# Robotic coffee kiosk

**Who and why**
- Operators in malls, stations and hospitals want fresh coffee sold all day without staff.
- Customers should see a robot make the drink behind glass.
- Volume: 120 kiosks a year.

**What it serves**
- Coffee, milk and iced drinks, at least five syrups and six powders, each drink lidded before hand-over.
- Two people can order at once, and a finished drink can wait while the next is made.
- 120 drinks between refills.
- A drink is free to take within 15 s of leaving the robot.
- The surface a drink is taken from is no higher than 900 mm, touch controls no higher than 1,400 mm.

**Site**
- Indoors, 10 to 30 °C, with steam and spills.
- Wall space 2.1 m. Rolls through a double door 1.65 m wide and 2.4 m high.
- Dry mass up to 900 kg.
- One 230 V, 32 A socket, 5.2 kW at most. No water pipe or drain.

**Must fit**
- Paper cups: rim 90 mm, foot 60 mm, height 110 mm. Snap-on lids of 94 mm.
- Water in 19 l bottles, 270 x 490 mm.
- The robot is rated for 1.5 kg at the cup.

**Safety and service**
- No customer's hand can reach the robot, even in a power cut. Opening any cabin door stops it.
- Complies with IEC 60335-2-75.
- One attendant refills everything without tools.

**Cost**
- Works cost up to €28,000, with little money for tooling.

**Maker**
- A catering-equipment firm with assembly, welding, machining, sheet-metal and coating shops. Regular suppliers offer castings, mouldings, extrusions, pressings, glass, printed parts and electronics.

**Design reasoning**

## What one cup asks for

A full cup weighs about 0.5 kg, but the rating is 1.5 kg. The cup must visit its dispenser, powder, ice, hot water, coffee, syrup, lid and hand-over. Around one shoulder axis the farthest of these, the lid press, lies 604 mm away. I make the arm 220 + 220 + 180 = 620 mm.

With estimated masses of 2.3, 1.5 and 1.2 kg for upper arm, forearm and gripper, the stretched arm tilts its shoulder by 9.81 x (2.3 x 0.15 + 1.5 x 0.33 + 1.2 x 0.50 + 1.5 x 0.62) = 23 N m. That number decides the kind of arm.

## Choices that shape the cabinet

| Choice | Alternative | Why it loses |
|---|---|---|
| Column SCARA | Six-axis arm | Its motors must hold the 23 N m. Here bearings do, and the cup stays level |
| Column SCARA | Overhead gantry | It must span 1.1 m above a cup magazine 1,888 mm high, with a mast some 850 mm long |
| Lift down to a hatch | Door at deck level | The deck is at 1,000 mm and the limit is 900 |
| Deck at 1,000 mm | Deck at 900 mm | Syrup cans on the fridge reach 897 mm, and the deck's frame would start at 858 |
| Folded sheet on a welded frame | Moulded or pressed shell | 120 a year cannot repay large tools within the cost aim |

The base holds water, milk, syrup, waste and electrics. The glazed cabin above holds the arm and its stations.

## Hand-over without an open path to the robot

The arm sets the drink on a 50 mm stand. A lift lowers it 230 mm, so the cup's foot ends at 992 - 230 + 50 = 812 mm. A gate then closes the deck's hole, and only then does the shutter open. Two hatches let one drink wait.

Gate and shutter use 8 mm screws with a lead of 2 mm. The thread rises 5.2°, so friction above about 0.09 holds it without power. This costs speed: 230/100 + 115/35 + 230/35 = 12.2 s. A lead of 8 would be faster but could be pushed open. Even lead 2 has little in hand, since greased brass on steel may give only 0.10 and creeps when shaken. So before release the four motors of gates and shutters need brakes that close without power. With 0.2 N m each would hold 2π x 0.2 / 0.002 = 628 N even without friction, but the gates have only 31 mm between motor and lift slide; brake, mounting and lead must still be worked out for that room. The lifts do use lead 8, since a sinking lift only rests on its buffer.

One slide design in three lengths serves lifts, gates, shutters and lid press, which saves design and stock cost.

## Axes: needed against given

| Axis | Needs | Has |
|---|---|---|
| Lift | (2.9 kg carriage + 6.5 kg arm and load) x 9.81 = 92 N | 180 N rated, 400 N peak, with brake |
| Shoulder | About 1.1 kg m² to accelerate | 5.4 N m rated: 180°/s in 0.64 s |
| Elbow | About 0.35 kg m² | 5.4 N m rated |
| Wrist | 1.5 kg x 0.18² m² = 0.05 kg m² | 1.5 N m rated |
| Jaws | 14.7 N of cup weight | 0.3 N m / 7.2 mm / 2 = 21 N a jaw |
| Turrets | Four stacks: 18 N x 0.3 x 0.092 m = 0.5 N m | 3 N m |

A 12 x 10 ball screw would run back, so its servo has a brake. Shoulder and elbow share one module: a hollow 50:1 strain wave reducer with a crossed roller bearing, and a frameless motor. The bearing is ordered for the 23 N m, which is the weight alone. At its rated 180 N the lift raises that to 180 / 92 x 23 = 45 N m, so before release I must order a stronger bearing or limit the lift's acceleration. The wrist has two belt stages, 80/16 x 60/18 = 16.7:1, which keep its motor flat inside the forearm.

The ball nut carries the weight 138 mm behind the shoulder, so at rest the tilting moment grows from 23 N m to about 35 N m at the lift rail. Two blocks 45 mm apart on the lift rail take it as 0.8 kN each way.

The jaws need friction of 14.7 / 42 = 0.35 at full rating, and more as the lift starts upward. Their rubber pads follow the cup's taper, which helps.

## Stations

- Two turrets of five tubes hold cups and lids. Stacks slide over a fixed table until one falls into a bought dispenser ring.
- Eight canisters plug into spouts that stay in the cabinet. A whisk stirs powder and hot water in the cup itself, so there is no mixing bowl to clean.
- Six small pumps feed six steel tubes to one nozzle.
- The press bears on the lid's bead with three pads.

## Pieces and processes

| Family | Material | Process and what it asks |
|---|---|---|
| Frame | S235 tube, 40 x 3 and 32 x 2 | Sawn and welded; only the posts are bent |
| Skins, housings | DC01, mostly 1.5 mm | Laser-cut, folded, coated; 2 mm or more where tapped M4 or larger |
| Deck, wells, slide channels | Stainless 304 | Laser-cut and folded where needed; uncoated |
| Floor pan, switch box | Galvanised DX51D | Laser-cut, folded |
| Links, carriage, gripper | 6061-T6 | Milled as open tubs with screwed lids |
| Column | 6063-T6 | Extruded, since its slot and fins run its whole length |
| Motor housings, hubs | 6061-T6 | Turned |
| Spouts, syrup tubes | Stainless 304 | Mandrel-bent |
| Turret tubes and discs | Acrylic | Sawn, laser-cut, cemented |
| Pinion, racks | Brass C360 | Hobbed; milled and toothed |

Coffee machine, ice maker, boiler, fridge, reducers, motors, rails, glass and safety devices are bought.

## Leads, hoses and waste

Low-voltage leads and mains cords leave the switch box separately and cross under the deck in their own trunking. Arm leads rise in a cable chain behind a fin in the column and pass through the hollow joints. Only the gripper's lead hangs outside.

Four bottles fill a 10 l tank, from which a second pump feeds the appliances. Appliances, drip trays and wells drain into a 25 l tank. The floor pan has a leak sensor.

## Build and service

The frame is welded and coated first. Deck, rear wall and hatch slides follow, then pump cabinet, appliances, ceiling and remaining stations. The arm is built on the bench and comes in whole from the front. Electrics, base equipment, front, roof and side doors finish the kiosk.

Bottles come out at the left; milk, syrup and waste at the right. Powder canisters are behind a cover with thumb screws. A rear door gives access to the ice bin and brewer.

## Check against the brief

The model doesn't yet have the brakes on gates and shutters, the driven wheel, the load-shedding relay or the lift's limit at 40 mm below zero.

| Target | Verdict |
|---|---|
| Menu, two orders, waiting drink | Met: six syrups, eight powders, two terminals, two hatches |
| 120 drinks | Cups (4 x 38 = 152) and lids (4 x 60 = 240) met; full cups take 120 x 0.5 = 60 l of the 76 l of water, and whether 16 l is enough for rinsing is to be tested, like beans, milk, ice, syrup, powder and waste, as the 25 l waste tank allows 0.2 l a drink |
| Free within 15 s | Met by calculation: 12.2 s plus short ramps |
| Drink 900 mm, touch 1,400 mm | Met: 812 and 1,243 mm |
| Wall space, door | Met when closed: 1,819 wide, 1,460 deep, 2,152 high over knobs, hinges and screw heads. Missed in service: a glass door swings out 1.2 m at the side, so the kiosk must be rolled forward for refilling. With water and syrup it weighs about 700 + 76 + 30 = 806 kg, so before release it needs a driven wheel for one attendant to move it, which adds cost; whether one fits and grips in the 115 mm under the floor pan is still open |
| 900 kg dry | Estimated at 700 kg with empty tanks; to be weighed |
| 32 A, 5.2 kW | Current met: 5,687 / 230 = 24.7 A. Power missed by 487 W at full load: appliances take 4,620 W, leaving 580 W for supplies that draw 960 / 0.9 = 1,067 W at 90% efficiency. Before release a load-shedding relay must stop the boiler's heating while the coffee machine heats: 4,620 - 1,500 + 1,067 = 4,187 W, though some drinks may take longer. Its place and leads in the switch box must still be worked out |
| No pipe or drain | Met: four bottles supply the water and a 25 l tank takes the waste |
| 10 to 30 °C, steam, spills | To be tested; blower, fans, trays and pan provided |
| Cups, lids, bottles | Sizes met: tube bores of 95 mm for cups and 97 mm for lids, and a rack 553 x 548 mm inside for four bottles that take 544 x 544; lid snap force to be tested against the press's 60 N |
| 1.5 kg at the cup | Axis forces met; grip on paper and reducer bearing to be tested, the bearing once its order and the lift's acceleration agree |
| No hand at the robot, doors stop it | Missed in a power cut until gates and shutters have their brakes; otherwise provided by gate, shutter, bolted glass doors and interlocks, to be tested |
| IEC 60335-2-75 | To be tested |
| Refilling without tools | No tools needed, but missed for one attendant until the driven wheel is worked out. To be tested: low headroom lets cups in only about a dozen at a time, and two of the five tubes lie under a duct, so the turret must be turned between loads |
| €28,000 | Not costed, so parts and labour must be priced before release; folded sheet, the shared slide and the shared joint module serve it |

Trade-offs, with what they leave open:
- The gripper's lead clears the deck by only 20 mm at the hatches. It touches once the lift is 48 mm below its zero, though the lift can go down 108 mm. So the controller must stop it 40 mm below zero, a limit that isn't in the model yet; the lowest pose, at the hatches, needs 28 mm.
- The whisk post rings at an estimated 20 Hz, which the 50 Hz whisk passes on starting. Its swing is to be measured, and the post made stiffer if the whisk touches the cup.
- Many screws hold in threads cut straight into thin sheet, so the service manual limits the torque for each size; the values are to be tried on samples.

design.py (build123d, millimetres) builds the pieces and their assembly, and ends with product, the parts list, where each made piece names the folder of its shop programs. Its other words: bodies: what moves as one, the first standing still; joins: how the copies of a body hold; joints: a tree, each at 0 in the pose drawn; stops: copies that meet at the end of a range; loops: pins that close a linkage; couples: gears, screws, belts and cables; cables: drawn only; order: each copy with the way it comes from, and how far; show: about six seconds of the product at work; bends: pressed aside as the other moves; yearly: how many are made in a year; spec: the ratings, loads, sizes and flows of such a product; drives: what moves each axis; tools: tool points with their payload; tolerances: datums, sizes and fits that matter, by piece. Part 1 of 8:

FILE: design.py
"""Robotic coffee kiosk: a glazed cabinet, a four-axis column SCARA, turrets for cups and lids, a lid press and two serving hatches."""
import math
from contextlib import contextmanager

from build123d import *


# ---- Standard sizes
SHEET, THICK, PLATE = 1.5, 2, 3  # skins; sheet that is tapped; floors and brackets
PITCH = {3: 0.5, 4: 0.7, 5: 0.8, 6: 1, 8: 1.25, 12: 1}  # M12 is the fine thread of a socket
CLEAR = {3: 3.4, 4: 4.5, 5: 5.5, 6: 6.6, 8: 9}
COUNTERBORE = {3: 6.2, 4: 8, 5: 9.5, 6: 11, 8: 15}
LEAD_IN, PRESS_FIT, SHAFT_FIT = 0.5, 0.02, 0.006  # interference in a housing, and on a bearing's shaft (k5)
BUSHING_D, SMALL_BUSHING_D = 24, 8
SLIP_FIT, SENSOR, SENSOR_PITCH, SENSOR_GAP = 0.02, (8, 60), 1, 1.5  # play of a dowel; barrel sensors M8 x 1
UP, DOWN, RIGHT, LEFT, BACK, FRONT = (0, 0, 1), (0, 0, -1), (1, 0, 0), (-1, 0, 0), (0, 1, 0), (0, -1, 0)
STANDING = (Align.CENTER, Align.CENTER, Align.MIN)
HANGING = (Align.CENTER, Align.CENTER, Align.MAX)
SIDES = (-1, 1)

# ---- Frame. Cabinet pieces keep the heights above the floor as their own.
WIDTH, DEPTH, HEIGHT = 1750, 1300, 2150
BOTTOM, DECK, CORNER_R = 75, 1000, 100
TUBE, TUBE_WALL, TOP_TUBE, TOP_WALL = 40, 3, 32, 2
OUT_X, OUT_Y = WIDTH / 2, DEPTH / 2
POST_X, POST_Y = OUT_X - TUBE / 2, OUT_Y - TUBE / 2
IN_X, IN_Y = OUT_X - TUBE, OUT_Y - TUBE
POST_TOP = HEIGHT - SHEET - TOP_TUBE
POST_TOE = 5  # straight end after the bend
SILL_X = OUT_X - CORNER_R - POST_TOE
FLOOR = BOTTOM + TUBE
RAIL_TOP = DECK - THICK
RAIL_Y = POST_Y - 4
LONG_BEND = 4 * SHEET  # outside radius of the roof's and the sill's long edges
TOP_X, TOP_Y = OUT_X - LONG_BEND - TOP_TUBE / 2, OUT_Y - LONG_BEND - TOP_TUBE / 2
BAND_SCREWS, LOW_SCREWS, HIGH_SCREWS = (730, 900), (260, 560, 900), (1106, 1506, 1906)  # heights on the posts
BEARERS_X, FLOOR_SCREWS_Y = (-750, -610, -300, 0, 300, 610, 750), (-590, 590)
BEAMS_X, DECK_SCREWS_Y = (-770, -170, 170, 770), (-580, 575)
BAY_X, BAY_W = (BEAMS_X[2] + BEAMS_X[3]) / 2, BEAMS_X[3] - BEAMS_X[2] - TUBE
GATE_BEARER_Y, DECK_BEARERS_Y = -370, {-1: (-230, 70), 1: (-212, 275, 515)}  # across the left and the right bay, under the stations' feet
ROOF_BEAMS_X, ROOF_SCREWS_Y = (-650, -270, 270, 650), (-560, -100, 100, 560)
STUD_X, LINER_SCREWS = 737, (1277, 1510, 1743, 1975)
CASTOR_X, CASTOR_Y, CASTOR_H, CASTOR_WHEEL, CASTOR_TRAIL = 680, 500, 100, 75, 30
CASTOR_HOLES, CASTOR_PLATE, CASTOR_FLANGE = (60, 80), (100, 120, 8), 4
CASTOR_TURNS = (-55, -55, 35, -55)
FOOT_X, FOOT_D, FOOT_LIFT, FOOT_STEM, WELD_NUT_H = -510, 80, 20, 12, 10
FLOOR_PAN, DECK_FRONT, DECK_BACK = (1530, 1216, 12), -622, 608
DECK_TONGUE, DECK_SEAL = (715, 625), (824, 6, 8)  # the deck lies on the rear rail and is sealed to the liner

# ---- Doors and glass
GAP = 3
DOOR_TOP, DOOR_FLANGE, DOOR_ROLL, DOOR_FULL_ROLL = 955, 20, 80, 55
DOOR_W = IN_Y - 1.5 * GAP
DOOR_HINGES, HINGE_L, HINGE_D, HINGE_OFF, KNUCKLES, DOOR_SWING = (285, 876), 75, 10, 5.5, 5, 192
LOCK_Y, LOCK_Z, LOCK_D, LOCK_FLATS, LOCK_L, LOCK_CAM = -22, 580, 19, 16, 26, 21
LOCK_DRIVE, LOCK_DRIVE_PLAY = 8, 0.3  # the plug's square, and its play in the tongue
STRIKER, STRIKER_Y, STRIKER_LOW, STRIKER_WEB_Y = (40, 5), 9, 540, 21
DOOR_LIP, DOOR_LIP_Z = (17, 15, 60), 400
BAR_X, BAR_T, UPRIGHT_W, BAR_W = 842, 3, 50, 20
SEAL, SEAL_FOOT, SEAL_LIP, SEAL_SQUEEZE, GLASS_T, GLASS_Y, GLASS_Z = (12, 8), 2, 1, 0.3, 5, 598, (1004, 2110)
GLASS_X = BAR_X + BAR_T + SEAL[1]
GLASS_HINGES, GLASS_SCREW_X, GLASS_SCREW_PITCH = (1251, 1942), 864, 20
GLASS_PIVOT, GLASS_SWING, GLASS_LEAF, GLASS_KNUCKLE, GLASS_PIN = (867, 594), 100, (18, 8, 120), (14, 16), (8, 32)  # a knuckle above and one below the screws
GLASS_CLAMP, GLASS_BOLTS, GLASS_HOLE, GASKET_T, GASKET_SLEEVE = (-66, -26, 40), [(-46, -20), (-46, 20)], 16, 1, 10  # from the pivot; the pane shifts 3 each way before it is clamped
STAY_X, STAY_PIN, STAY_ARM, STAY_RAIL, STAY_RUNNER = 818, (832, 394), (300, 16, 4), (18, 12), (10, 8)  # a sliding stay under the duct ends the swing
STAY_SLOT_Y, STAY_SCREWS_Y, STAY_PAD = 82, (62, 74, 448, 460), (4, 80, 26)
PULL, PULL_Z = (12, 16, 90), 1400  # behind the post at the pane's free edge
BEAD, WINDOW_T, WINDOW_X = (25, 26), 6, 828
GLAZING_GAP, BEAD_SHIFT, GLAZING_TAPE = 5, 3, 10  # over and under the front glass; the beads' slots each way; the width of the foam that shuts the gaps
WINDOW_BAR, SETTING_BLOCK, SETTING_X = (30, 10), (80, WINDOW_T, GLAZING_GAP), 600  # behind and under the front glass
CONTROL, CONTROL_Y, CONTROL_SCREWS = (130, 36, 40), 470, (-57, 57)  # the stop button and key switch outside, on the left rail

# ---- Front, rear and roof
BAND_LOW, SILL, SILL_DEPTH, PANEL_FLANGE = 688, 1027, 38, 32
PANEL_PLAY = 1  # between a panel and each post, shimmed at the screws
PANEL_X = IN_X - PANEL_PLAY
VENT_D, VENT_PITCH, VENT_CLUSTER = 5, (10, 8.66), (5, 2)
VENT_FIELDS = [(0, 990, 32, 3), (-96, 902, 1, 6), (96, 902, 1, 6)]  # middle, and clusters across and up
PANEL_LOW, PANEL_TOP, PANEL_NOTCH, OUTLINE_W = 118, 686, (232, 128, 191), 9
PANEL_SCREWS = [(s * x, z) for s in SIDES for x, z in ((810, 663), (775, 145), (245, 137), (120, 210))]
PANEL_SLOT = 6  # under the heads of the outer screws; takes up the scatter over the panel's width
LIGHT_GUIDE_HOLE, LIGHT_GUIDE_SLOT = 6, 10  # the acrylic grows and shrinks on the steel skirt with heat and damp
FASCIA_LOW, FASCIA_LIP = 1985, 35
FAN_X, FAN_Z, FAN, FAN_HOLES = (-600, 600), 800, (120, 25), 105
LINER_X, LINER_RETURNS, DOORWAY, DOORWAY_TOP = 830, (450, 565), (-160, 547), 1768  # the liner is open behind ice maker and coffee machine
LINTEL_SCREWS = [(499 - 204 * k, 1810) for k in range(4)]
LINTEL_Z, DOOR_FRAME, REAR_DOOR_LOW, REAR_HINGES, REAR_SWING = 1795, 28, DECK + 2, (1120, 1675), 181.5  # the service door in the back
REAR_LOCK, DOOR_STOP, DOOR_STOP_Z, DOOR_WIPER = (25, 1400), (12, 5), (1150, 1750), (2.5, 5, 13)  # the lock from the jamb, and its height; the wiper's thickness and edges
DOOR_SWITCH, DOOR_SWITCH_AT, DOOR_SWITCH_SCREWS, DOOR_CABLE = (27, 13, 36), (622, 1070), (-11, 11), (-135, 596)
DUCT_W, DUCT_Y = 140, (-548, 583)
DUCT_VENTS, DUCT_VENT_Z, DUCT_SCREWS, DUCT_SCREW_Z = ((-408, 20), (54, 483)), (2016, 2078), (-489, 37, 553), 2080
VENT_SLOTS_Z, VENT_FILTER, VENT_SCREWS, VENT_SCREW_Z = (2023, 2034, 2045, 2070), 8, (-165, -55, 55, 165), 2057
STOP_AT, STOP_D, DOME_AT = (-56, 2000), 16, (-237, 2014)
HOOD_RAIL, HOOD_RAIL_FRONT = (30, 15), -575
CEILING = POST_TOP - SHEET
HOOD_X, HOOD_Y, HOOD_LOW, HOOD_R = (727, 680), (35, 520), 1838, 25
HOOD_WINDOW = [(-575, 1880, 10), (575, 1880, 10), (650, 1985, 10), (650, 2070, 10), (-650, 2070, 10), (-650, 1985, 10)]
BLOWER, BLOWER_SCREW_X, BLOWER_SLOT, BLOWER_OUTLET = (900, 140, 140), 400, 8, (780, 60)
BLOWER_Z, OUTLET_Y, ROOF_SLOTS_X = CEILING - BLOWER[2] / 2, 470, (-390, -120, 120, 390)
SCREEN_CABLE, DUCT_CABLE = (170, -100), (200, 2040)
SCREEN, SCREEN_AT, SCREEN_TILT, VESA = (800, 370, 45), (-143, 1708), 16, (200, 100)

# ---- Terminals and hatches
TERMINAL, TERMINAL_R, TERMINAL_AT, TERMINAL_TILT = (326, 378, 14), 15, (628, -800, 887), 10
TOUCH, TOUCH_X, BEZEL_FACE, BEZEL_WALL = (194, 345), -51, 4, 8
SCANNER, SCANNER_AT, CAMERA_X, CAMERA_Y, CAMERA_D, CAMERA_LIGHT = (44, 32), (111, 105), (78, 94, 118, 134), 353, 7, 16  # two lenses between two upright lights
TERMINAL_SCREWS = [(s * (TERMINAL[0] - BEZEL_WALL) / 2, y) for s in SIDES for y in (30, 189, 348)]
HUMP, HUMP_Y = (304, 280, 40), 150
SIDE_LIGHT, SIDE_LIGHT_AT, SIDE_LIGHT_LEAD = (150, 10, 2), (-41, 26), -100  # on the side of the hump that faces the hatch
BRACKET_W, BRACKET_Z, BRACKET_FLANGE, BRACKET_CABLE_Z = 280, (890, 964), 28, 905
BRACKET_VENT, BRACKET_VENT_D, BRACKET_VENT_PITCH = (-48, 922), 4, 9
BRACKET_SCREWS, MOUNT = [(s * 122, z) for s in SIDES for z in (899, 935)], (290, 38, 875)  # the mount's width, depth and lower edge
HATCH_X, HATCH_Z, RIM, RIM_R, RIM_OUT, RIM_IN = 361, 847, (188, 208), 13, 35, 45
CURTAIN, CURTAIN_AT, CURTAIN_SCREW_Y, CURTAIN_SCREWS = (4, 25, 196), (30, 40), 8, (-76, 60, 76)
SURROUND, SURROUND_Z = (222, 250), 834
SURROUND_SCREWS = [(s * 103, z) for s in SIDES for z in (724, 829, 946)]
WELL_Y, WELL, WELL_LOW, WELL_SLOT, PLATFORM_D, PLATFORM_TOP = -530, (196, 67, 78), 745, 50, 100, 992
PLATFORM_T, WELL_SCREWS_Y, WELL_SCREW_Z = 4, (10, 55), 760
WELL_HOLE, WELL_LIP, WELL_DRAIN, WELL_MIDDLE = PLATFORM_D + 6, 14, (60, 40), (RAIL_TOP + WELL_LOW) / 2
CUP_STAND, CUP_STAND_SCREWS, CUP_SENSOR_Z = (96, 50), [(-30, 0), (30, 0)], 842
LIFT_Y, SHUTTER_Y, SHUTTER_OFFSET, SHUTTER = -420, -577, 149, (210, 738, 985)
SHUTTER_EDGE = (186, 5, 3, 6)  # length, width, rise over the plate and lap on it
SHUTTER_GUIDE, SHUTTER_GUIDE_Z, SHUTTER_GROOVE = (-80, -40, 16), (700, 957), (3.2, 8.5)  # its edges from the well's middle and its thickness
SHUTTER_GUIDE_SCREWS = [(-52, WELL_MIDDLE + s * 60) for s in SIDES]
GATE_HALF, GATE_TOP, GATE_TAIL, GATE_SLIDE_Z = WELL_HOLE / 2 + 4, 993, 119, 975  # shuts the deck's hole before the shutter opens; its tail runs from the hole's middle to the sled
SWITCH_D, SWITCH_OFF, SWITCH_BRACKET = 12, 15, (26, 24, 22)  # M12, sure to 2.2 on stainless; its axis from the well's wall; the bracket's reach, width and foot
SWITCH_SHELF, GATE_SWITCH_Y, SHUTTER_SWITCH_Z = 36, 71, 977  # each looks at a flat of its blade that covers it wholly

# ---- Stepper slide for the hatch lifts, gates, shutters and lid press; z = 0 is its top
HATCH_STROKE, GATE_STROKE, PRESS_STROKE = 230, 115, 70
HATCH_UP = 70  # a hatch lift waits with its stand under the deck, and rises this far to take a drink
HATCH_DOWN = HATCH_UP - HATCH_STROKE
SLIDE_LEAD, LOCKING_LEAD = 8, 2  # lifts and press; shutters and gates, whose thread rises 5.2 degrees and so holds without power only at a friction above 0.09; to hold surely against a hand, their motors still need brakes
SLIDE_W, SLIDE_BACK, SLIDE_FRONT, PAD = 44, 26, -21.5, (20, 8, 8)
SLED, SLED_FACE = (30, 35, 30), -22
SLED_Z = -PLATE - PAD[2] - SLED[2] / 2
SLED_SCREWS, SLIDE_HANGERS, SLIDE_BACK_SCREWS = (-8, 8), [(-12, -2), (12, -2)], [(s * 14, z) for s in SIDES for z in (-55, -100)]
GATE_SLIDE_SCREWS, GATE_SLIDE_X = [(s * 11, z) for s in SIDES for z in (-55, -120)], HATCH_X + GATE_TAIL + GATE_STROKE - SLED_Z
NEMA, NEMA_L, NEMA_HOLES, NEMA_PILOT, NUT_CIRCLE = 42.3, 40, 31, 22, 16  # NEMA 17
MINI_12 = dict(w=12, h=8, pitch=25, top=13, block=(27, 34.7), holes=(20, 15))  # miniature rail 12
MINI_15 = dict(w=15, h=10, pitch=40, top=16, block=(32, 42), holes=(25, 20))  # miniature rail 15

# ---- Stations on the deck
BASE, SOFT_R = DECK + 20, 15  # underside of the housings on their spacers; their rounded edges
PRESS_AT, PRESS, PRESS_TOP, PRESS_NOSE = (-615, -430), (200, 244), 1482, 145
PRESS_SLOT, PRESS_SLOT_TOP, LOBE_TOP, HEAD_X = 78, 1401, 1132, 53
PRESS_FEET, PRESS_CABLE = [(x, y) for x in (-115, 100) for y in (-85, GATE_BEARER_Y - PRESS_AT[1])], (-115, -45)
PRESS_SLIDE, PRESS_COVER_SCREWS = (-39, 1345), [(-70, 1040), (70, 1040)]
FORK, FORK_SEAT, FORK_MOUTH, FORK_LIFT, FORK_SCREWS = (114, 180, 20), 76, 72, 12, [(x, y) for x in (20, 90) for y in (-68, 68)]
HEAD_D, HEAD_Z, HEAD_WALL, HEAD_CIRCLE, HEAD_ARM, HEAD_SPACER, PUSHER = 104, (1293, 1372), 14, 90, (60, 4), 20, (6, 64)
CUP_REST, CUP_REST_TOP = 64, 1103  # bears the cup, which the fork centres
PUSHER_PAD = (86, 102, 14, 104)  # inner and outer diameter, height and arc; three of them bear on the lid's bead and clear its crown
POWDER_AT, POWDER_L = (-808, -270), 380
POWDER_X, POWDER_Z = (202, 260, 352), (1181, 1351, 1683)  # fronts and tops of the three steps
SPOUTS_Y, SPOUT_D, SPOUT_WALL, SPOUT_R, SPOUT_SLOT = [54 + 86 * k for k in range(4)], 22, 2, 35, 28
HIGH_SPOUT, LOW_SPOUT = (317, 1408, 378, 1314), (219, 1220, 280, 1180)  # x and z of inlet and outlet
CANISTER_W, CANISTER_AXIS, CANISTERS, CANISTER_PEGS, PEG = 76, 36, {"large": (242, 275), "small": (144, 150)}, (40, 130), (8, 3)
CANISTER_GAP, CANISTER_DRAW, AUGER_MOTOR = 6, 32, (37, 48)  # behind the spout's inlet; it slides back so far to unplug
PLUG, PLUG_RING, PLUG_GROOVE, PLUG_RING_X = (17.4, 13, 28), (15, 1.5), (15.6, 2), 20  # the canister's nozzle; its O-ring is squeezed 13 to 27% in a raw tube
SPOUT_COLLAR, THUMB_SCREW_L, KEEPER_Y, KEEPER_RISE, SPILL_TRAY, SPILL_TRAY_X = (36, 14), 10, (30, 336), 8, (176, 325, 6), 329
POWDER_FEET, POWDER_CABLE, BORDER = [(x, y - POWDER_AT[1]) for x in (78, 170) for y in DECK_BEARERS_Y[-1]], (120, 220), 14
SHELF_SCREWS, SHELF_FLANGE, SHELF_SCREW_Z, SHELF_CABLE = (45, 165), 19, -12, (30, 183)
REFILL_Y, REFILL_Z, REFILL_LAP, REFILL_SCREWS = (12, 356), ((1186, 1345), (1374, 1660)), 7, [(38, 1357), (330, 1357)]
MAGAZINE_AT, TURRETS_Y, BAND_R, BAND_BACK_R, BAND_Z = (620, -445), (0, 315), 160, 110, (1325, 1458)
PEDESTAL, PEDESTAL_FEET, PEDESTAL_CABLE = (-40, 110, -75, 258), [(x, y - MAGAZINE_AT[1]) for x in (-15, 85) for y in (-495, GATE_BEARER_Y, DECK_BEARERS_Y[1][0])], (35, 157)
PEDESTAL_SEAMS, SEAM_GAP, CONDUIT_D, CLIP_Z, LEAD_HOLDER, LEAD_HOLDER_AT = (64, 139), 0.8, 20, 1288, (14, 36), (-52, 1278)  # the seams lie at that x in front, and that y on the right
CONDUIT_AT, DROP_CABLE, SENSOR_CABLE, COLLAR_PLAY = (73, -100), (-62, -82), (-45, 1265), 0.4
CUP, CUP_NEST, CUPS_A_TUBE = (90, 60, 110), 9, 38  # rim, foot, height
CUP_LID, LID_BEAD, LID_SEAT, LID_PERCH, LID_WALL = (94, 15), 89.2, 7, 2, 1.5  # its bead snaps under the cup's rim; how deep the rim sits once pressed, and before; the wall of its tubes
LID_NEST, LIDS_A_TUBE, CUP_RING, LID_RING, DROP_HOLES = 7, 60, (94, 30), (96, 14), (97, 100)  # the rings' bores and the tops of their cams; in floor and table
CUP_TUBE, CUP_WALL, TUBES, TUBE_CIRCLE, TUBE_Z, COLLAR, CAP_T, DISC_T = 100, 2.5, 5, 184, (1407, 1879), (106, 13), 4, 8
TABLE_D, TABLE_POSTS, TABLE_POST_H = 312, [(146, a) for a in (0, 110, 250)], 70
INDEX_CIRCLE, INDEX_GAP, TIE_ROD = 296, 1, 470  # a steel head at each tube passes the index sensor; one knob frees the tubes for washing
DROP_RING, DROP_SCREWS, DROP_SEAT, WORM_BOX, WORM_HOLES = (124, 45), [(0, -54), (0, 54)], 21, (46, 32, 32), (33, 18)
WORM_PLATE, WORM_POST_H = 52, 30  # the motor hangs under its table, so that it is coupled on the bench
PUMPS_AT, PUMP_CASE, PUMP_CASE_TOP, JAMB = (560, 157), (220, 423), 1448, 18
PUMP_FEET, PUMP_CABLE, PUMP_HOSES = [(x, y - PUMPS_AT[1]) for x in (45, 170) for y in DECK_BEARERS_Y[1][1:]], (55, 210), (150, 290)
PUMP_WINDOW, HANDLE_AT, HANDLE_L, HANDLE_PITCH = (133, 346, 1067, 1246), (22, 1272), 255, 192
PUMP_HINGES, PUMP_HINGE_L, PUMP_SWING, CATCH = (1080, 1392), 30, 80, (12, 14, 45)
BULKHEAD_X, PUMPS, PUMP_SCREW = 110, [(y, z) for z in (1300, 1380) for y in (100, 210, 320)], 24
MANIFOLD_X, MANIFOLD, HOSES_Z, MANIFOLD_SCREWS = 162, (20, 10, 264), [1153 + 48 * k for k in range(6)], (1177, 1273, 1369)
NOZZLE_POST_AT, NOZZLE_POST, NOZZLE, NOZZLE_POST_SCREWS = (500, 150), (80, 40, 170), (132, 50, 12), (-22, 22)
NOZZLE_TIP_X, NOZZLE_NOSE, OUTLET_PITCH, OUTLET_DROP = -90, 10, 7, 8  # the tubes' tips stand out under the nozzle, so that it stays dry
LINE_D, LINE_WALL, LINE_R, LINE_HOLE, FITTING, FITTING_TAIL = 5, 0.5, 12, 5.2, (12, 10, 8), (4, 14)  # stainless tube; its fitting's flats, height and socket
LINES_Y, BUNDLE_X, BUNDLE_Z = (105, 112), 545, 1195  # the syrup tubes fan in two planes, and gather three high
COFFEE_AT, COFFEE = (396, 395), (312, 390, 487)
ICE_AT, ICE_CASE, ICE_MAKER, ICE_CHUTE = (42, 250), (338, 335, 596), (300, 290, 560), (90, 1290, 60)
TOWER_AT, TOWER, TOWER_R = (-384, 250), (117, 66, 722), 25
HEATER, TOWER_COVER_SCREWS, TOWER_CATCH_Z = (90, 56, 560), [(-11, -18), (-11, 18)], 650
ICE_HATCH, BREWER_HATCH = (260, 250, 540), (200, 60, 400)  # width and edges of the doors in the machines' backs
CASE_FOOT, APPLIANCE_SCREW, INLETS, INLET_DEPTH = 20, 60, [(-30, -70), (30, -70)], 15  # one inlet for cables and one for hoses
ICE_INTAKE, ICE_EXHAUST, ICE_SLOT, ICE_COLLAR = (260, 336), (224, 230), (8, 16), 15  # the condenser's grilles at the left and on top; the slots' width and pitch
DRIP_TRAY, DRIP_TRAYS, DRAIN_D, GROUNDS_AT = (140, 100, 18), [(110, 190), (388, 148), (235, 128)], 16, (396, 445)  # under the ice chute, under coffee spouts and nozzle, and under the whisk
WHISK_AT, WHISK_POST, WHISK_REACH, WHISK_FOOT, WHISK = (210, 140), (40, 265, 4), 62, 36, (24, 5, 103)  # stirs powder and hot water in the cup, behind the magazine
WHISK_MOTOR, WHISK_CIRCLE, WATER_Y, WATER_SPOUT = (40, 55), 32, 28, (24, 35, 20)  # the spout's drop, its bend and its nose
WHISK_OFFSET = 10  # the cup rises this far right of the whisk's axis, so that the fingers pass the ice chute
GUARD_X, GUARD, GUARD_SCREW, GUARD_RISER, GUARD_CABLE, ARMATURE = 820, (16, 100, 18), 42, 20, (816, -80), (6, 50)  # the glass doors' locks
BOLT, BOLT_AT, BOLT_STROKE, BOLT_RAMP, TONGUE = (6, 18), (18, 3), 12, 2, (21, 22, 4)
GUARD_FLOAT, GUARD_SHIFT, GUARD_GAP = 3.5, 2.5, 1  # the tongue's play all round in the mouth; the lock's slots each way; before the armature
RELEASE, RELEASE_AT, RELEASE_SCREWS = (24, 76, 14), (818, 815), (-31, 31)  # draws a side's two bolts by hand, behind the keyed cabinet door

# ---- In the base
BOTTLE, BOTTLES, RACK, RACK_H, RACK_LIP = (270, 490), [(x, y) for x in (-605, -331) for y in (-445, -171)], (556, 551), 150, 15  # at the front left door
FRIDGE_AT, FRIDGE, VALVE_AT, VALVE_SCREWS = (500, -355), (450, 450, 520), (-160, 175), [(0, -28), (0, 28)]
WASTE_AT, WASTE, BIN_AT, BIN = (545, 284), (380, 196, 380), (535, 485), (400, 194, 520)  # side by side at the rear right door
TANK_AT, TANK, WATER_PUMPS, WATER_TEES = (-150, 150), (160, 180, 420), [(-50, -100), (100, 90)], [(-170, -40), (220, 300)]  # to fill the tank, and to feed the appliances
FILL_DIP, PAN_DRAIN, LEAK_AT, LEAK_SENSOR = 7, (350, 30), (20, 20), (40, 14)  # the filling hose ends this far in the tank, 70 over the water in a full bottle
DRAIN_HOSE = 12  # from the appliances and the drip trays; its bore of 9 passes rinse water with grounds by gravity
PAN_TOP = FLOOR + THICK
SYRUP, SYRUPS = (180, 150, 240), [(x, y, PAN_TOP) for x in (460, 650) for y in (-48, 106)] + [(620, y, PAN_TOP + FRIDGE[2]) for y in (-470, -230)]  # at the right doors
BOX_AT, BOX_W, BOX_DEPTH, BOX_TOP, BOX_FLANGE, BOX_EAVES = (-600, 300), 560, 134, 945, 26, 30  # the switch box, which faces the rear left door
BOX_FEET, BOX_COVER_SCREWS = [(s * (BOX_W / 2 - 16), y) for s in SIDES for y in (45, 95)], [(s * (BOX_W / 2 - 16), z) for s in SIDES for z in (200, 880)]
CORD_AT = (-680, 75)
DIN_RAILS, DIN_L, DIN_SCREWS = (780, 635, 490, 355), 500, (-240, 240)
DIN_UNITS = {"Main switch": (36, 85, 70), "Breaker": (36, 85, 70), "Branch breaker": (18, 85, 70), "Fuse row": (90, 85, 70), "Terminal row": (90, 60, 45), "Supply 48 V": (85, 125, 128),
             "Supply 24 V": (85, 125, 128), "Computer": (150, 110, 55), "Contactor": (45, 80, 85), "Safety relay": (135, 100, 115), "Brake chopper": (45, 100, 115), "Stepper driver": (34, 96, 70)}
DIN_ROWS = (["Main switch", "Breaker"] + ["Branch breaker"] * 5 + ["Fuse row"] * 3, ["Terminal row", "Supply 48 V", "Supply 24 V", "Computer"],
            ["Contactor"] * 4 + ["Safety relay", "Brake chopper"], ["Stepper driver"] * 7)  # the first row stands on posts and looks through the cover
DIN_GAPS = (2, 12, 12, 20)
ENTRY_AT, ENTRY_GRID, ENTRY_PITCH, ENTRY_WINDOW, ENTRY, ENTRY_HOLES = (-160, 906), (20, 4), 8, (164, 38), (196, 58, 8), (180, 40)  # a membrane grips each low-voltage lead in the back of the box
MAINS_GLANDS = [(40 + 30 * k, 932) for k in range(4)]  # the appliances' cords have glands and a trunking of their own
TRUNK_FLOOR, TRUNK_H, TRUNK_LANE = RAIL_TOP - TUBE - TABLE_POST_H, 40, 3
SPINE_X, SPINE_W, SPINE_Y = -510, 100, (-335, 640)  # trunking under the deck: one along the box, and three across
TRUNKS = {"Front": (-285, 100, 510), "Rear": (235, 60, 330), "Mains": (385, 60, 330)}  # middle, width and right end
IO_BOARD, IO_HOLES, IO_AT, IO_PITCH, IO_ROW = (160, 100), (150, 90), (-90, 225), 8, 40
PANEL_DRIVERS = [(70, 225), (170, 225)]  # the boards of lift and shoulder
PANEL_EARTH, BEAM_EARTH, DECK_EARTH, LUG_T = (-200, 710), 150, (660, 480), 0.8

COLUMN_Y, COLUMN, COLUMN_WALL, COLUMN_BACK, COLUMN_SLOT = -80, (124, 140), 3.5, 10, 64
COLUMN_FOOT, COLUMN_TOP, COLUMN_SLOPE, COLUMN_CAP = 1065, 1570, 10, 6
COLUMN_SCREWS = [(s * x, y) for s in SIDES for x, y in ((39, -51), (49, 57))]
COLUMN_FIN = (32.5, 35, 0)  # its faces and its front edge; it parts the cable chain from carriage and screw
ARM_BASE_Y, ARM_BASE, ARM_FOOT_H, ARM_BASE_WALL, ARM_BOLTS = -97, (200, 225), 26, 6, (172, 197)
ARM_PLATE, ARM_CABLE_Y = (300, 260, 12), -60
ARM_PIN, ARM_PINS, ARM_PIN_OUT = (6, 50), [(-94, -86), (94, 86)], 10  # join base and foot, and place them on the plate
ARM_PIN_SLOT = (8, 6.05)  # in the plate; it points at the first pin's hole, so that the second pin only clocks the arm
STRIP, STRIP_FLAT, STRIP_FOLD, STRIP_FACE, STRIP_Z = (40, 63), 14, 12, -74, (1066, 1511, 1555)
SCREW_Y, LIFT_LEAD, LIFT_RANGE = 8, 10, (-108, 142)  # ball screw
DRIVE_Z, TOP_BRACKET_Z, BRACKET_HALF = (1107, 1167), (1527, 1539), 30
BUFFER, LIFT_BUFFER, BUFFER_Y = (15, 20), (20, 25), -45  # the lift's have 8 to give before hard parts meet
DRIVE_SCREWS, TOP_SCREWS = [(s * 20, z) for s in SIDES for z in (DRIVE_Z[0] + 12, DRIVE_Z[1] - 12)], [(s * 20, sum(TOP_BRACKET_Z) / 2) for s in SIDES]
RAIL_Z, BLOCKS_Z, BACK_PLATE, BACK_PLATE_SCREWS = (1170, 1526), (10, 55), (60, 8, -6, 71), [(s * 23, z) for s in SIDES for z in (12, 48)]
SERVO, SERVO_CIRCLE, SERVO_PILOT, RETAINER, RETAINER_SCREWS = (40, 98), 46, 30, (52, 36), (42, 24)
BALL_NUT, BALL_NUT_FLANGE, BALL_NUT_CIRCLE = (24, 40), (40, 30, 10), 32
COUPLING_Z, COUPLING_SCREWS = DRIVE_Z[0] + 5, (3.5, 21.5)
LOOP_X, LOOP_Y, CHAIN, CHAIN_END_H, CHAIN_LUG = 43, (30, -6), 14, 20, 16  # the fixed and the moving leg of the cable chain
WALL_Y = COLUMN[1] / 2 - COLUMN_BACK

# ---- Arm: links
SHOULDER_Y, CARRIAGE_Z, UPPER_ARM, FOREARM, CUP_REACH = -210, 1300, 220, 220, 180
SHOULDER_POSE, ELBOW_POSE = -24, 114  # from straight toward the customer
SHOULDER_RANGE, ELBOW_RANGE, WRIST_RANGE = 100, 150, 180
LINK_H, FOREARM_H, GRIPPER_H, LID, LINK_GAP, LINK_WALL, LINK_FLOOR, FOREARM_FLOOR = 63, 39, 40, 3, 1, 7, 4, 3
NOSE_R, SHOULDER_R, ELBOW_R, WRIST_R = 48, 50, 42, 39
NOSE_L, STRIP_WINDOW, CHEEK_X, CARRIAGE_LID_L = 54, (42, 50, 70), 31, 76
CARRIAGE_LID_SCREWS = [(-40, 40), (40, 44), (0, -43)]
LID_SCREWS_X, PEDESTAL_D, PEDESTAL_BORE, PEDESTAL_SLOT, LID_NOTCH, LID_SEAM = (65, 160), 50, 20, 11, 76, (3, 3.3)
DRIVER, DRIVER_HOLES, BOARD_T, BOARD_LIFT, ARM_BOARDS_X = (70, 56), (62, 48), 1.6, 6, (68, 144)
DRIVER_SOCKETS = {"supply": (-29, 0), "link": (-17, 21), "motor": (29, 0), "encoder": (-18, -24)}

# ---- Joint module of shoulder and elbow; z = 0 is the link's underside
GEAR_RATIO, GEAR_D, GEAR_FLANGE, GEAR_CIRCLE, GEAR_BODY = 50, 54, (74, 7), 64, 26  # hollow strain wave unit 14
OUTPUT_D, OUTPUT_Z, OUTPUT_CIRCLE, INPUT_D, INPUT_Z, INPUT_CIRCLE, GEAR_BORE = 45, -19, 34, 27, 32.5, 20.5, 14
STATOR, STATOR_Z, ROTOR, HUB_TOP = (50, 35, 8), 36, (33.8, 26, 12), 49
CAN_D, CAN_FLANGE, CAN_TOP, READER_CIRCLE, LINER = 61, (71, 14), 53, 54, (12, 1)
LINER_FLANGE, RING_H, READER_GAP = (28, 8), 5, 0.8
OUTPUT_ANGLES, OUTPUT_PIN, OUTPUT_PIN_ANGLE = (45, 90, 135, 225, 270, 315), (3, 8), 157.5

# ---- Spindle of the wrist and the turrets; z = 0 is the face that it is screwed to
SPINDLE_CASE, SPINDLE_SPIGOT, SPINDLE_CIRCLE = (75, 21), (42, 12), 58
SPINDLE_BEARING, SPINDLE_SEATS = (20, 32, 7), (-12, 5)  # 6804
TOOL_FLANGE, TOOL_CIRCLE, TOOL_RECESS, TOOL_PIN = (40, 8), 31.5, (20, 4), (5, 12)  # ISO 9409-1-31.5-4-M5
TOOL_Z, SPINDLE_END, SPINDLE_PIN_Z = -22, 32, 28
FAST_BELT = dict(teeth=(16, 80), pitch=2, z=(25.5, 31.5), centres=64.8)  # 2GT 232 x 6, from the motor to the layshaft
SLOW_BELT = dict(teeth=(18, 60), pitch=3, z=(14.5, 23.5), centres=64.3)  # 3GT 252 x 9, on to the wrist
LAY_BEARING, LAY_CASE, LAY_SCREWS = (6, 17, 9), (26, 50, 10), [(0, -18), (0, 18)]  # bearing 30/6
WRIST_MOTOR, WRIST_MOTOR_CIRCLE, MOTOR_PLATE, MOTOR_POSTS, MOTOR_POST_H = (45, 17), 22, (50, 60), (36, 48), 18

# ---- Gripper; z = 0 is its top, x runs toward the cup
GRIPPER_R, GRIPPER_L, GRIPPER_WALL, GRIPPER_TOP = 42, 92, 7, 5
GRIPPER_LID_SCREWS, GRIPPER_CABLE = [(x, s * 38.5) for x in (10, 70) for s in SIDES], (60, -24)
GRIPPER_LOOP = 146  # its lead hangs this far under the forearm
GUIDE_T, GUIDE_SCREW, GRIP_MOTOR, GRIP_MOTOR_SCREW = 16, 30, (25, 56), 8.5
MODULE, PINION_TEETH, BACKLASH, RACK_W, RACK_BACK, RACK_END, RACK_LUG, LUG_OUT = 0.8, 18, 0.08, 9.8, 13.2, -28, (6.5, 18.5), 5
PINION_R = MODULE * PINION_TEETH / 2
JAW_STROKE, FINGER_H, FINGER_R, FINGER_T, FINGER_ARC, FINGER_SCREWS = 20, 28, 44, 7, (62, 138), (9.25, 15.75)
GRIP_HEIGHT, JAW_SPARE = 84, 1.5  # the pads' middle above the cup's foot; each jaw meets the cup this far before its stop
FINGER_SCREW_Z = (PINION_R - MODULE + RACK_BACK) / 2


# ---------------------------------------------------------------- Sketches and features that many pieces share
def polar(radius, angle, centre=(0, 0)):
    return centre[0] + radius * math.cos(math.radians(angle)), centre[1] + radius * math.sin(math.radians(angle))


def ring_of(circle, count, start=0, centre=(0, 0)):
    return [polar(circle / 2, start + 360 * k / count, centre) for k in range(count)]


def corners(size, centre=(0, 0)):
    return [(centre[0] + i * size[0] / 2, centre[1] + j * size[1] / 2) for i in SIDES for j in SIDES]


def at_z(points, z):
    return [(x, y, z) for x, y in points]


def moved(points, by):
    return [(x + by[0], y + by[1]) for x, y in points]


def facing(point, way):
    """A place whose z points that way."""
    return Plane(origin=point, z_dir=way, x_dir=RIGHT if abs(way[0]) < 0.9 else BACK).location


def outline(points):
    """A face through corners (x, y) or (x, y, radius)."""
    spots, runs = [Vector(p[0], p[1]) for p in points], []
    for k, p in enumerate(points):
        here, radius = spots[k], p[2] if len(p) > 2 else 0
        a, b = (spots[k - 1] - here).normalized(), (spots[(k + 1) % len(spots)] - here).normalized()
        half = math.acos(max(-1, min(1, a.dot(b)))) / 2
        back = radius / math.tan(half) if radius else 0
        crown = here + (a + b).normalized() * (radius / math.sin(half) - radius) if radius else None
        runs.append((here + a * back, crown, here + b * back))
    edges = []
    for (start, crown, end), following in zip(runs, runs[1:] + runs[:1]):
        if crown is not None:
            edges.append(Edge.make_three_point_arc(start, crown, end))
        if (following[0] - end).length > 1e-6:
            edges.append(Edge.make_line(end, following[0]))
    face = Face(Wire(edges))
    return face if face.normal_at().Z > 0 else -face


def inset(points, by, closed=True):
    """The same corners moved to the left of their run, with their radii to suit."""
    spots, out = [Vector(p[0], p[1]) for p in points], []
    for k, p in enumerate(points):
        a = (spots[k] - spots[k - 1]).normalized() if closed or k else None
        b = (spots[(k + 1) % len(spots)] - spots[k]).normalized() if closed or k < len(spots) - 1 else None
        a, b = b if a is None else a, a if b is None else b
        shift = Vector(-a.Y - b.Y, a.X + b.X) * (by / (1 + a.dot(b)))
        radius = max(p[2] - math.copysign(by, a.cross(b).Z), 0) if len(p) > 2 and p[2] else 0
        out.append((p[0] + shift.X, p[1] + shift.Y, radius))
    return out


def bent(points, t):
    """The section of bent sheet that lies to the left of the run. A corner without a radius is bent at one thickness inside."""
    run = [points[0]]
    for a, p, b in zip(points, points[1:], points[2:]):
        left = (p[0] - a[0]) * (b[1] - p[1]) - (p[1] - a[1]) * (b[0] - p[0]) > 0
        run.append(p if len(p) > 2 else (*p, 2 * t if left else t))
    run.append(points[-1])
    return outline(run + inset(run, t, closed=False)[::-1])


def prism(face, axis, start, end, mode=Mode.ADD):
    """Extrudes a face along X (drawn in y and z), Y (drawn in x and z) or Z."""
    plane, way = {"X": (Plane.YZ.offset(start), RIGHT), "Y": (Plane.XZ.offset(-start), BACK), "Z": (Plane.XY.offset(start), UP)}[axis]
    extrude(plane * face, amount=end - start, dir=way, mode=mode)


def oblong(x0, x1, y0, y1, r=0):
    return outline([(x0, y0, r), (x1, y0, r), (x1, y1, r), (x0, y1, r)])


def block(x, y, z, mode=Mode.ADD):
    with Locations((x[0], y[0], z[0])):
        Box(x[1] - x[0], y[1] - y[0], z[1] - z[0], align=Align.MIN, mode=mode)


def flange(start, end, inward, rise, height, t, r=None):
    """Folds a flange up from a plate that ends one outside radius, as a rule two thicknesses, inside the line from start to end."""
    plane, r = Plane(origin=start, x_dir=inward, z_dir=Vector(inward).cross(Vector(rise))), r or 2 * t
    run = [(0, height), (0, 0, r), (r + 1, 0)]
    along = Vector(end) - Vector(start)
    extrude(plane * bent(run, t), amount=along.length, dir=along.normalized())


def turned(profile, mode=Mode.ADD):
    """Revolves corners (radius, z) about Z."""
    revolve(Plane.XZ * outline(profile), Axis.Z, mode=mode)


def rod(spots, way, d, length):
    with Locations(*[facing(spot, way) for spot in spots]):
        Cylinder(d / 2, length, align=STANDING)


def drill(spots, way, d, depth):
    """Holes from spots on a face that looks that way."""
    with Locations(*[facing(spot, way) for spot in spots]):
        Cylinder(d / 2, depth, align=HANGING, mode=Mode.SUBTRACT)


def tap(spots, way, size, depth):
    """Blind threads, drilled three pitches deeper."""
    drill(spots, way, size, depth)
    drill(spots, way, size - PITCH[size], depth + 3 * PITCH[size])


def dowel_holes(spots, way, d, depth):
    """Blind and reamed; they end in the drill's point."""
    drill(spots, way, d, depth)
    with Locations(*[facing(spot, way) * Pos(0, 0, -depth) for spot in spots]):
        Cone(0, d / 2, 0.3 * d, align=HANGING, mode=Mode.SUBTRACT)


def counterbore(spots, way, size, sink, depth):
    drill(spots, way, COUNTERBORE[size], sink)
    drill(spots, way, CLEAR[size], depth)


def countersink(spots, way, size, depth):
    drill(spots, way, CLEAR[size], depth)
    with Locations(*[facing(spot, way) for spot in spots]):  # ISO 10642
        Cone(CLEAR[size] / 2, 1.12 * size, 1.12 * size - CLEAR[size] / 2, align=HANGING, mode=Mode.SUBTRACT)


def bore(spot, way, d, depth, lead=LEAD_IN):
    """A seat with its lead-in."""
    drill([spot], way, d, depth)
    with Locations(facing(spot, way)):
        Cone(d / 2, d / 2 + lead, lead, align=HANGING, mode=Mode.SUBTRACT)


def ring(outer, inner, z0, z1):
    with BuildPart() as part:
        turned([(inner / 2, z0), (outer / 2, z0), (outer / 2, z1), (inner / 2, z1)])
    return part.part


def plate(face, t, holes=(), z=0, slots=()):
    """A flat piece on z; holes is a list of (points, diameter), and slots one of (points, length, width, angle)."""
    with BuildPart() as part:
        with BuildSketch(Plane.XY.offset(z)):
            add(face)
            for points, d in holes:
                with Locations(*points):
                    Circle(d / 2, mode=Mode.SUBTRACT)
            for points, length, w, angle in slots:
                with Locations(*points):
                    SlotOverall(length, w, rotation=angle, mode=Mode.SUBTRACT)
        extrude(amount=t)
    return part.part


def upright(face, axis, start, t, holes=()):
    """A flat piece that stands across X or Y; holes is a list of (points, diameter)."""
    with BuildPart() as part:
        prism(face, axis, start, start + t)
        for points, d in holes:
            drill([(start, u, z) if axis == "X" else (u, start, z) for u, z in points], LEFT if axis == "X" else FRONT, d, t)
    return part.part


def box_tube(length, size=TUBE, wall=TUBE_WALL, top=(), under=(), d=5):
    """Square tube along X about its middle, with holes in its upper and lower wall."""
    with BuildPart() as tube:
        with BuildSketch(Plane.YZ):
            RectangleRounded(size, size, wall)
            Rectangle(size - 2 * wall, size - 2 * wall, mode=Mode.SUBTRACT)
        extrude(amount=length / 2, both=True)
        for places, side in ((top, 1), (under, -1)):
            if places:
                drill([(x, 0, side * size / 2) for x in places], (0, 0, side), d, wall)
    return tube.part


def tray(w, h, depth, t=SHEET):
    """A sheet with four flanges up, about its middle."""
    with BuildPart() as part:
        Box(w - 4 * t, h - 4 * t, t, align=STANDING)
        for s in SIDES:
            flange((s * w / 2, 2 * t - h / 2, 0), (s * w / 2, h / 2 - 2 * t, 0), (-s, 0, 0), UP, depth, t)
            flange((2 * t - w / 2, s * h / 2, 0), (w / 2 - 2 * t, s * h / 2, 0), (0, -s, 0), UP, depth, t)
    return part.part


def arch(w, low, top, r=SOFT_R):
    """The run over a housing: up one wall, across and down the other."""
    return [(w / 2, low), (w / 2, top, r), (-w / 2, top, r), (-w / 2, low)]

def end_of(run, low):
    """The end plate that fits inside such a run."""
    inner = inset(run, SHEET + 0.1, closed=False)
    return outline([(inner[0][0], low), *inner[1:-1], (inner[-1][0], low)])


def vessel(size, wall=3, r=20, open_top=False):
    """A moulded tank or bin, standing on z = 0."""
    w, d, h = size
    with BuildPart() as part:
        prism(oblong(-w / 2, w / 2, -d / 2, d / 2, r), "Z", 0, h)
        prism(oblong(wall - w / 2, w / 2 - wall, wall - d / 2, d / 2 - wall, r - wall), "Z", wall, h if open_top else h - wall, Mode.SUBTRACT)
        if not open_top:
            rod([(0, 0, h)], UP, 50, 20)
            drill([(0, 0, h + 20)], UP, 44, 20 + wall)
    return part.part


def dowel(d, length):
    r, c = d / 2, d / 10
    with BuildPart() as pin:
        turned([(0, 0), (r - c, 0), (r, c), (r, length - c), (r - c, length), (0, length)])
    return pin.part


def barrel_sensor(d=SENSOR[0], length=SENSOR[1]):
    """Its face is on z = 0 and looks down."""
    with BuildPart() as sensor:
        turned([(0, 0), (d / 2 - 0.5, 0), (d / 2, 0.5), (d / 2, length - 8), (d / 2 - 1, length - 8), (d / 2 - 1, length), (0, length)])
    return sensor.part


# ---------------------------------------------------------------- Frame
def make_post(hinged=False):
    with BuildPart() as post:
        with BuildLine(Plane.XZ) as path:
            bend = CORNER_R - TUBE / 2
            FilletPolyline((0, POST_TOP), (0, BOTTOM + TUBE / 2), (-bend - POST_TOE, BOTTOM + TUBE / 2), radius=bend)
        with BuildSketch(Plane.XY.offset(POST_TOP)):
            RectangleRounded(TUBE, TUBE, TUBE_WALL)
            Rectangle(TUBE - 2 * TUBE_WALL, TUBE - 2 * TUBE_WALL, mode=Mode.SUBTRACT)
        sweep(path=path.line)
        drill([(-TUBE / 2, 0, z) for z in sorted({*BAND_SCREWS, *LOW_SCREWS, *HIGH_SCREWS})], LEFT, 5, TUBE_WALL)
        if hinged:
            drill([(GLASS_SCREW_X - POST_X, -TUBE / 2, z + k * GLASS_SCREW_PITCH) for z in GLASS_HINGES for k in (-1, 0, 1)], FRONT, 6, TUBE_WALL)
    return post.part


def make_hinge_post():
    return make_post(hinged=True)


def make_sill_rail():
    return box_tube(2 * SILL_X, under=[FOOT_X], d=FOOT_STEM + 1)


def make_floor_bearer():
    return box_tube(2 * IN_Y, top=FLOOR_SCREWS_Y)


def hangers(middle, w):
    """Where a trunking's posts stand across it."""
    return [middle + s * (w / 2 - 10) for s in SIDES]


def make_deck_rail():
    return box_tube(2 * IN_X, under=hangers(SPINE_X, SPINE_W))


def make_side_rail():
    return box_tube(2 * IN_Y)


def make_switch_rail():
    with BuildPart() as rail:
        add(make_side_rail())
        drill([(CONTROL_Y + x, -TUBE / 2, 0) for x in CONTROL_SCREWS], FRONT, 4, TUBE_WALL)
        drill([(CONTROL_Y, -TUBE / 2, 0)], FRONT, SMALL_BUSHING_D, TUBE)
    return rail.part


def make_deck_beam():
    return box_tube(2 * RAIL_Y - TUBE, top=DECK_SCREWS_Y, under=[BEAM_EARTH] + [y for middle, w, _ in TRUNKS.values() for y in hangers(middle, w)])


def make_deck_bearer():
    """Its +x end lies outward; one row of holes serves all the stations. The screws' heads pass the lower wall and bear on the upper."""
    holes = sorted({abs(x) - BAY_X for x, _ in STATION_BOLTS})
    with BuildPart() as bearer:
        add(box_tube(BAY_W, top=holes, d=CLEAR[6]))
        drill([(x, 0, -TUBE / 2) for x in holes], DOWN, COUNTERBORE[6], TUBE_WALL)
        drill([(-x - BAY_X, 0, -TUBE / 2) for x in hangers(SPINE_X, SPINE_W)], DOWN, 5, TUBE_WALL)
    return bearer.part


def make_gate_bearer():
    with BuildPart() as bearer:
        add(make_deck_bearer())
        for s in SIDES:
            drill([(GATE_SLIDE_X + along - BAY_X, s * TUBE / 2, GATE_SLIDE_Z + up - RAIL_TOP + TUBE / 2) for up, along in GATE_SLIDE_SCREWS], (0, s, 0), 4, TUBE_WALL)
    return bearer.part


def make_top_side_rail():
    return box_tube(2 * TOP_Y + TOP_TUBE, TOP_TUBE, TOP_WALL)


def make_top_rail():
    return box_tube(2 * TOP_X - TOP_TUBE, TOP_TUBE, TOP_WALL)


def make_roof_beam():
    return box_tube(2 * TOP_Y - TOP_TUBE, TOP_TUBE, TOP_WALL, ROOF_SCREWS_Y, ROOF_SCREWS_Y, 4)


def make_wall_stud():
    return box_tube(POST_TOP - RAIL_TOP, TOP_TUBE, TOP_WALL, [z - (POST_TOP + RAIL_TOP) / 2 for z in LINER_SCREWS], d=4)


def make_castor_plate():
    w, d, t = CASTOR_PLATE
    return plate(oblong(-w / 2, w / 2, -d / 2, d / 2, 2), t, [(corners(CASTOR_HOLES), 8)])


ARM_PIN_LINE = math.degrees(math.atan2(ARM_PINS[1][1] - ARM_PINS[0][1], ARM_PINS[1][0] - ARM_PINS[0][0]))


def make_arm_plate():
    w, d, t = ARM_PLATE
    holes = [(corners(ARM_BOLTS), 8), ([(0, ARM_CABLE_Y)], BUSHING_D + 2), (ARM_PINS[:1], ARM_PIN[0] + SLIP_FIT)]
    return plate(oblong(-w / 2, w / 2, -d / 2, d / 2, 2), t, holes, slots=[(ARM_PINS[1:], *ARM_PIN_SLOT, ARM_PIN_LINE)])


def flat_bar(w, t, length):
    with BuildPart() as bar:
        Box(t, w, length, align=(Align.MIN, Align.CENTER, Align.MIN))
    return bar.part


def make_glazing_upright():
    with BuildPart() as bar:
        add(flat_bar(UPRIGHT_W, BAR_T, POST_TOP - RAIL_TOP))
        drill([(0, 0, z - RAIL_TOP) for z in HIGH_SCREWS], LEFT, 5, BAR_T)
    return bar.part


def make_glazing_bar():
    return flat_bar(BAR_W, BAR_T, 2 * (IN_Y - UPRIGHT_W))


def make_striker():
    return flat_bar(*STRIKER, RAIL_TOP - TUBE - STRIKER_LOW)


def make_striker_web():
    """Stays the striker against the side rail and the deck beam."""
    x, top = OUT_X - LOCK_L, RAIL_TOP - TUBE
    return plate(outline([(x - 20, STRIKER_LOW, 5), (x, STRIKER_LOW), (x, top), (BEAMS_X[-1] - TUBE / 2, top)]), PLATE, [(moved([(0, z) for z in RELEASE_SCREWS], RELEASE_AT), 4)])


FLOOR_SCREWS = [(x, y) for x in BEARERS_X for y in FLOOR_SCREWS_Y]
RACK_AT = ((BOTTLES[0][0] + BOTTLES[-1][0]) / 2, (BOTTLES[0][1] + BOTTLES[-1][1]) / 2)
RACK_SCREWS = [(x, 0) for x in (-250, 0, 250)]
BOX_PLACE = Pos(*BOX_AT, 0) * Rot(0, 0, 90)
FRIDGE_SCREWS, WATER_SCREWS = corners((320, 120)), [(0, -50), (0, 50)]
PAN_BOLTS = moved(FRIDGE_SCREWS, FRIDGE_AT) + [spot for at in WATER_PUMPS + WATER_TEES for spot in moved(WATER_SCREWS, at)]


def make_floor_pan():
    """A tub of 18 l. Its corners and screws are sealed with silicone, and a plug drains it into a tray under the kiosk."""
    box_feet = moved([(-y, x) for x, y in BOX_FEET], BOX_AT)
    with BuildPart() as pan:
        add(tray(*FLOOR_PAN, THICK))
        for spots, d in ((FLOOR_SCREWS, CLEAR[5]), (moved(RACK_SCREWS, RACK_AT), 4), (box_feet, 5), ([CORD_AT], 25), (PAN_BOLTS, CLEAR[6]), ([PAN_DRAIN], BUSHING_D)):
            drill(at_z(spots, 0), DOWN, d, THICK)
    return pan.part


def make_pan_plug():
    r = BUSHING_D / 2 + 0.2
    with BuildPart() as plug:
        turned([(0, -6), (r - 1, -6), (r, -THICK), (r, 0), (r + 4, 0), (r + 3, 2), (4, 2), (4, 14, 2), (0, 14)])
    return plug.part


def make_leak_sensor():
    d, h = LEAK_SENSOR
    with BuildPart() as sensor:
        turned([(0, 0), (d / 2 - 6, 0), (d / 2 - 6, 1), (d / 2, 1), (d / 2, h, 3), (0, h)])
    return sensor.part


DECK_SCREWS = [(x, y) for x in BEAMS_X for y in DECK_SCREWS_Y]
LIFTS = [(s * HATCH_X, LIFT_Y) for s in SIDES]
SHUTTER_SLIDES = [(s * (HATCH_X - SHUTTER_OFFSET), SHUTTER_Y) for s in SIDES]
STATION_FEET = {"press": moved(PRESS_FEET, PRESS_AT), "powder": moved(POWDER_FEET, POWDER_AT), "magazine": moved(PEDESTAL_FEET, MAGAZINE_AT), "pumps": moved(PUMP_FEET, PUMPS_AT)}
ICE_MAKER_AT, HEATER_AT = (ICE_AT[0], ICE_AT[1] + 10 + ICE_MAKER[1] / 2), (TOWER_AT[0], TOWER_AT[1] + TOWER[1] / 2)
APPLIANCE_SCREWS, HEATER_SCREWS = corners((2 * APPLIANCE_SCREW, 4 * APPLIANCE_SCREW)), [(-24, 0), (24, 0)]
STATION_BOLTS = [spot for feet in STATION_FEET.values() for spot in feet] + moved(APPLIANCE_SCREWS, COFFEE_AT)
ICE_CASE_SCREWS = corners((ICE_CASE[0] + CASE_FOOT, 240), (0, 190))
TOWER_SCREWS = [(s * 35, TOWER[1] / 2 + k * (TOWER[1] + CASE_FOOT) / 2) for s in SIDES for k in SIDES]
NOZZLE_FEET = [(x, NOZZLE_POST[1] / 2) for x in NOZZLE_POST_SCREWS]
TOWER_COVER_AT = (HEATER_AT[0] - TOWER[0] / 2, HEATER_AT[1])
WHISK_FEET, WHISK_LEADS = [[(s * 10, WHISK_REACH + y) for s in SIDES] for y in (WHISK_FOOT - 10, WHISK_FOOT + 6)]  # its screws; the way of hose and lead
DECK_LEADS = moved(WHISK_LEADS, WHISK_AT) + [DOOR_CABLE]
GUARD_SCREWS = [(0, s * GUARD_SCREW) for s in SIDES]
HOSE_AT, RISER_AT = (722, -545), (-810, 560)
ICE_INLETS, COFFEE_INLETS = moved(INLETS, ICE_MAKER_AT), moved(INLETS, COFFEE_AT)
DECK_CABLES = [moved([hole], at)[0] for hole, at in ((PRESS_CABLE, PRESS_AT), (POWDER_CABLE, POWDER_AT), (PEDESTAL_CABLE, MAGAZINE_AT), (PUMP_CABLE, PUMPS_AT), (PUMP_HOSES, PUMPS_AT))]
DECK_CABLES += ICE_INLETS + COFFEE_INLETS + [HEATER_AT, HOSE_AT, RISER_AT, (0, ARM_BASE_Y + ARM_CABLE_Y)] + [(s * GUARD_CABLE[0], s * GUARD_CABLE[1]) for s in SIDES]


def make_deck():
    through, x, (tongue, back) = STATION_BOLTS + moved(APPLIANCE_SCREWS, ICE_MAKER_AT) + moved(HEATER_SCREWS, HEATER_AT), IN_X - 1, DECK_TONGUE
    half = [(x, DECK_FRONT, 3), (x, DECK_BACK, 3), (tongue, DECK_BACK, 3), (tongue, back, 3)]
    return plate(outline(half + [(-u, y, r) for u, y, r in half[::-1]]), THICK,
                 [(DECK_SCREWS + [spot for slide in LIFTS + SHUTTER_SLIDES for spot in moved(SLIDE_HANGERS, slide)], CLEAR[5]), (through, CLEAR[6]),
                  (moved(ICE_CASE_SCREWS, ICE_AT) + moved(TOWER_SCREWS, TOWER_AT) + moved(TOWER_COVER_SCREWS, TOWER_COVER_AT) + moved(NOZZLE_FEET, NOZZLE_POST_AT), 4), ([DECK_EARTH], CLEAR[5]),
                  ([spot for s in SIDES for spot in moved(GUARD_SCREWS, (s * GUARD_X, 0))] + moved(WHISK_FEET, WHISK_AT), 4), (DECK_LEADS, SMALL_BUSHING_D),
                  (corners(ARM_BOLTS, (0, ARM_BASE_Y)), CLEAR[8]), (DECK_CABLES, BUSHING_D), ([GROUNDS_AT], 90), ([(s * HATCH_X, WELL_Y) for s in SIDES], WELL_HOLE),
                  (moved(ARM_PINS, (0, ARM_BASE_Y)), CLEAR[8]), (DRIP_TRAYS, DRAIN_D + 0.5)])


def make_deck_seal():
    """Across the rear doorway it is a threshold, which keeps spills on the deck."""
    half, w, h = DECK_SEAL
    with BuildPart() as seal:
        prism(outline([(-w, 0), (0, 0), (0, h), (-1, h), (-w, 1)]), "X", -half, half)
    return seal.part


def make_drip_tray():
    (w, depth, h), r = DRIP_TRAY, 12
    with BuildPart() as pan:
        add(vessel(DRIP_TRAY, 1, r, open_top=True))
        with Locations((0, 0, h)):  # grid
            with GridLocations(12, 0, 10, 1):
                Box(2, depth - 1, 2, align=HANGING)
        rod([(0, 0, 0)], DOWN, DRAIN_D, 25)
        drill([(0, 0, 1)], UP, DRAIN_D - 4, 26)
    return pan.part


def make_drain_nut():
    return panel_nut(DRAIN_D, 22, 5)


def make_castor_flange():
    w, d = CASTOR_HOLES
    with BuildPart() as top:
        prism(oblong(-w / 2 - 12, w / 2 + 12, -d / 2 - 12, d / 2 + 12, 8), "Z", CASTOR_H - CASTOR_FLANGE, CASTOR_H)
        rod([(0, 0, CASTOR_H - CASTOR_FLANGE)], DOWN, 60, 6)
        drill(at_z(corners(CASTOR_HOLES), CASTOR_H), UP, CLEAR[8], CASTOR_FLANGE)
    return top.part


def make_castor_fork():
    axle, crown = CASTOR_WHEEL / 2, CASTOR_H - CASTOR_FLANGE - 6.1
    with BuildPart() as fork:
        rod([(0, 0, crown)], DOWN, 64, 10)
        for y in (-22, 19):
            prism(outline([(-24, crown - 5), (2, axle + 4, 20), (CASTOR_TRAIL - 12, axle - 20, 10), (CASTOR_TRAIL + 16, axle - 20, 10), (CASTOR_TRAIL + 26, axle + 6, 14), (24, crown - 5)]), "Y", y, y + 3)
        rod([(CASTOR_TRAIL, -26, axle)], BACK, 12, 52)
        block((CASTOR_TRAIL + 10, CASTOR_TRAIL + 50), (-22, -19), (axle + 18, axle + 26))  # brake pedal
        block((CASTOR_TRAIL + 38, CASTOR_TRAIL + 52), (-22, 22), (axle + 23, axle + 26))
    return fork.part


def make_castor_wheel():
    r = CASTOR_WHEEL / 2
    with BuildPart() as wheel:
        turned([(6.05, -18.8), (12, -18.8), (12, -12), (r - 9, -12), (r - 9, -16), (r, -16, 4), (r, 16, 4), (r - 9, 16), (r - 9, 12), (12, 12), (12, 18.8), (6.05, 18.8)])
    return wheel.part
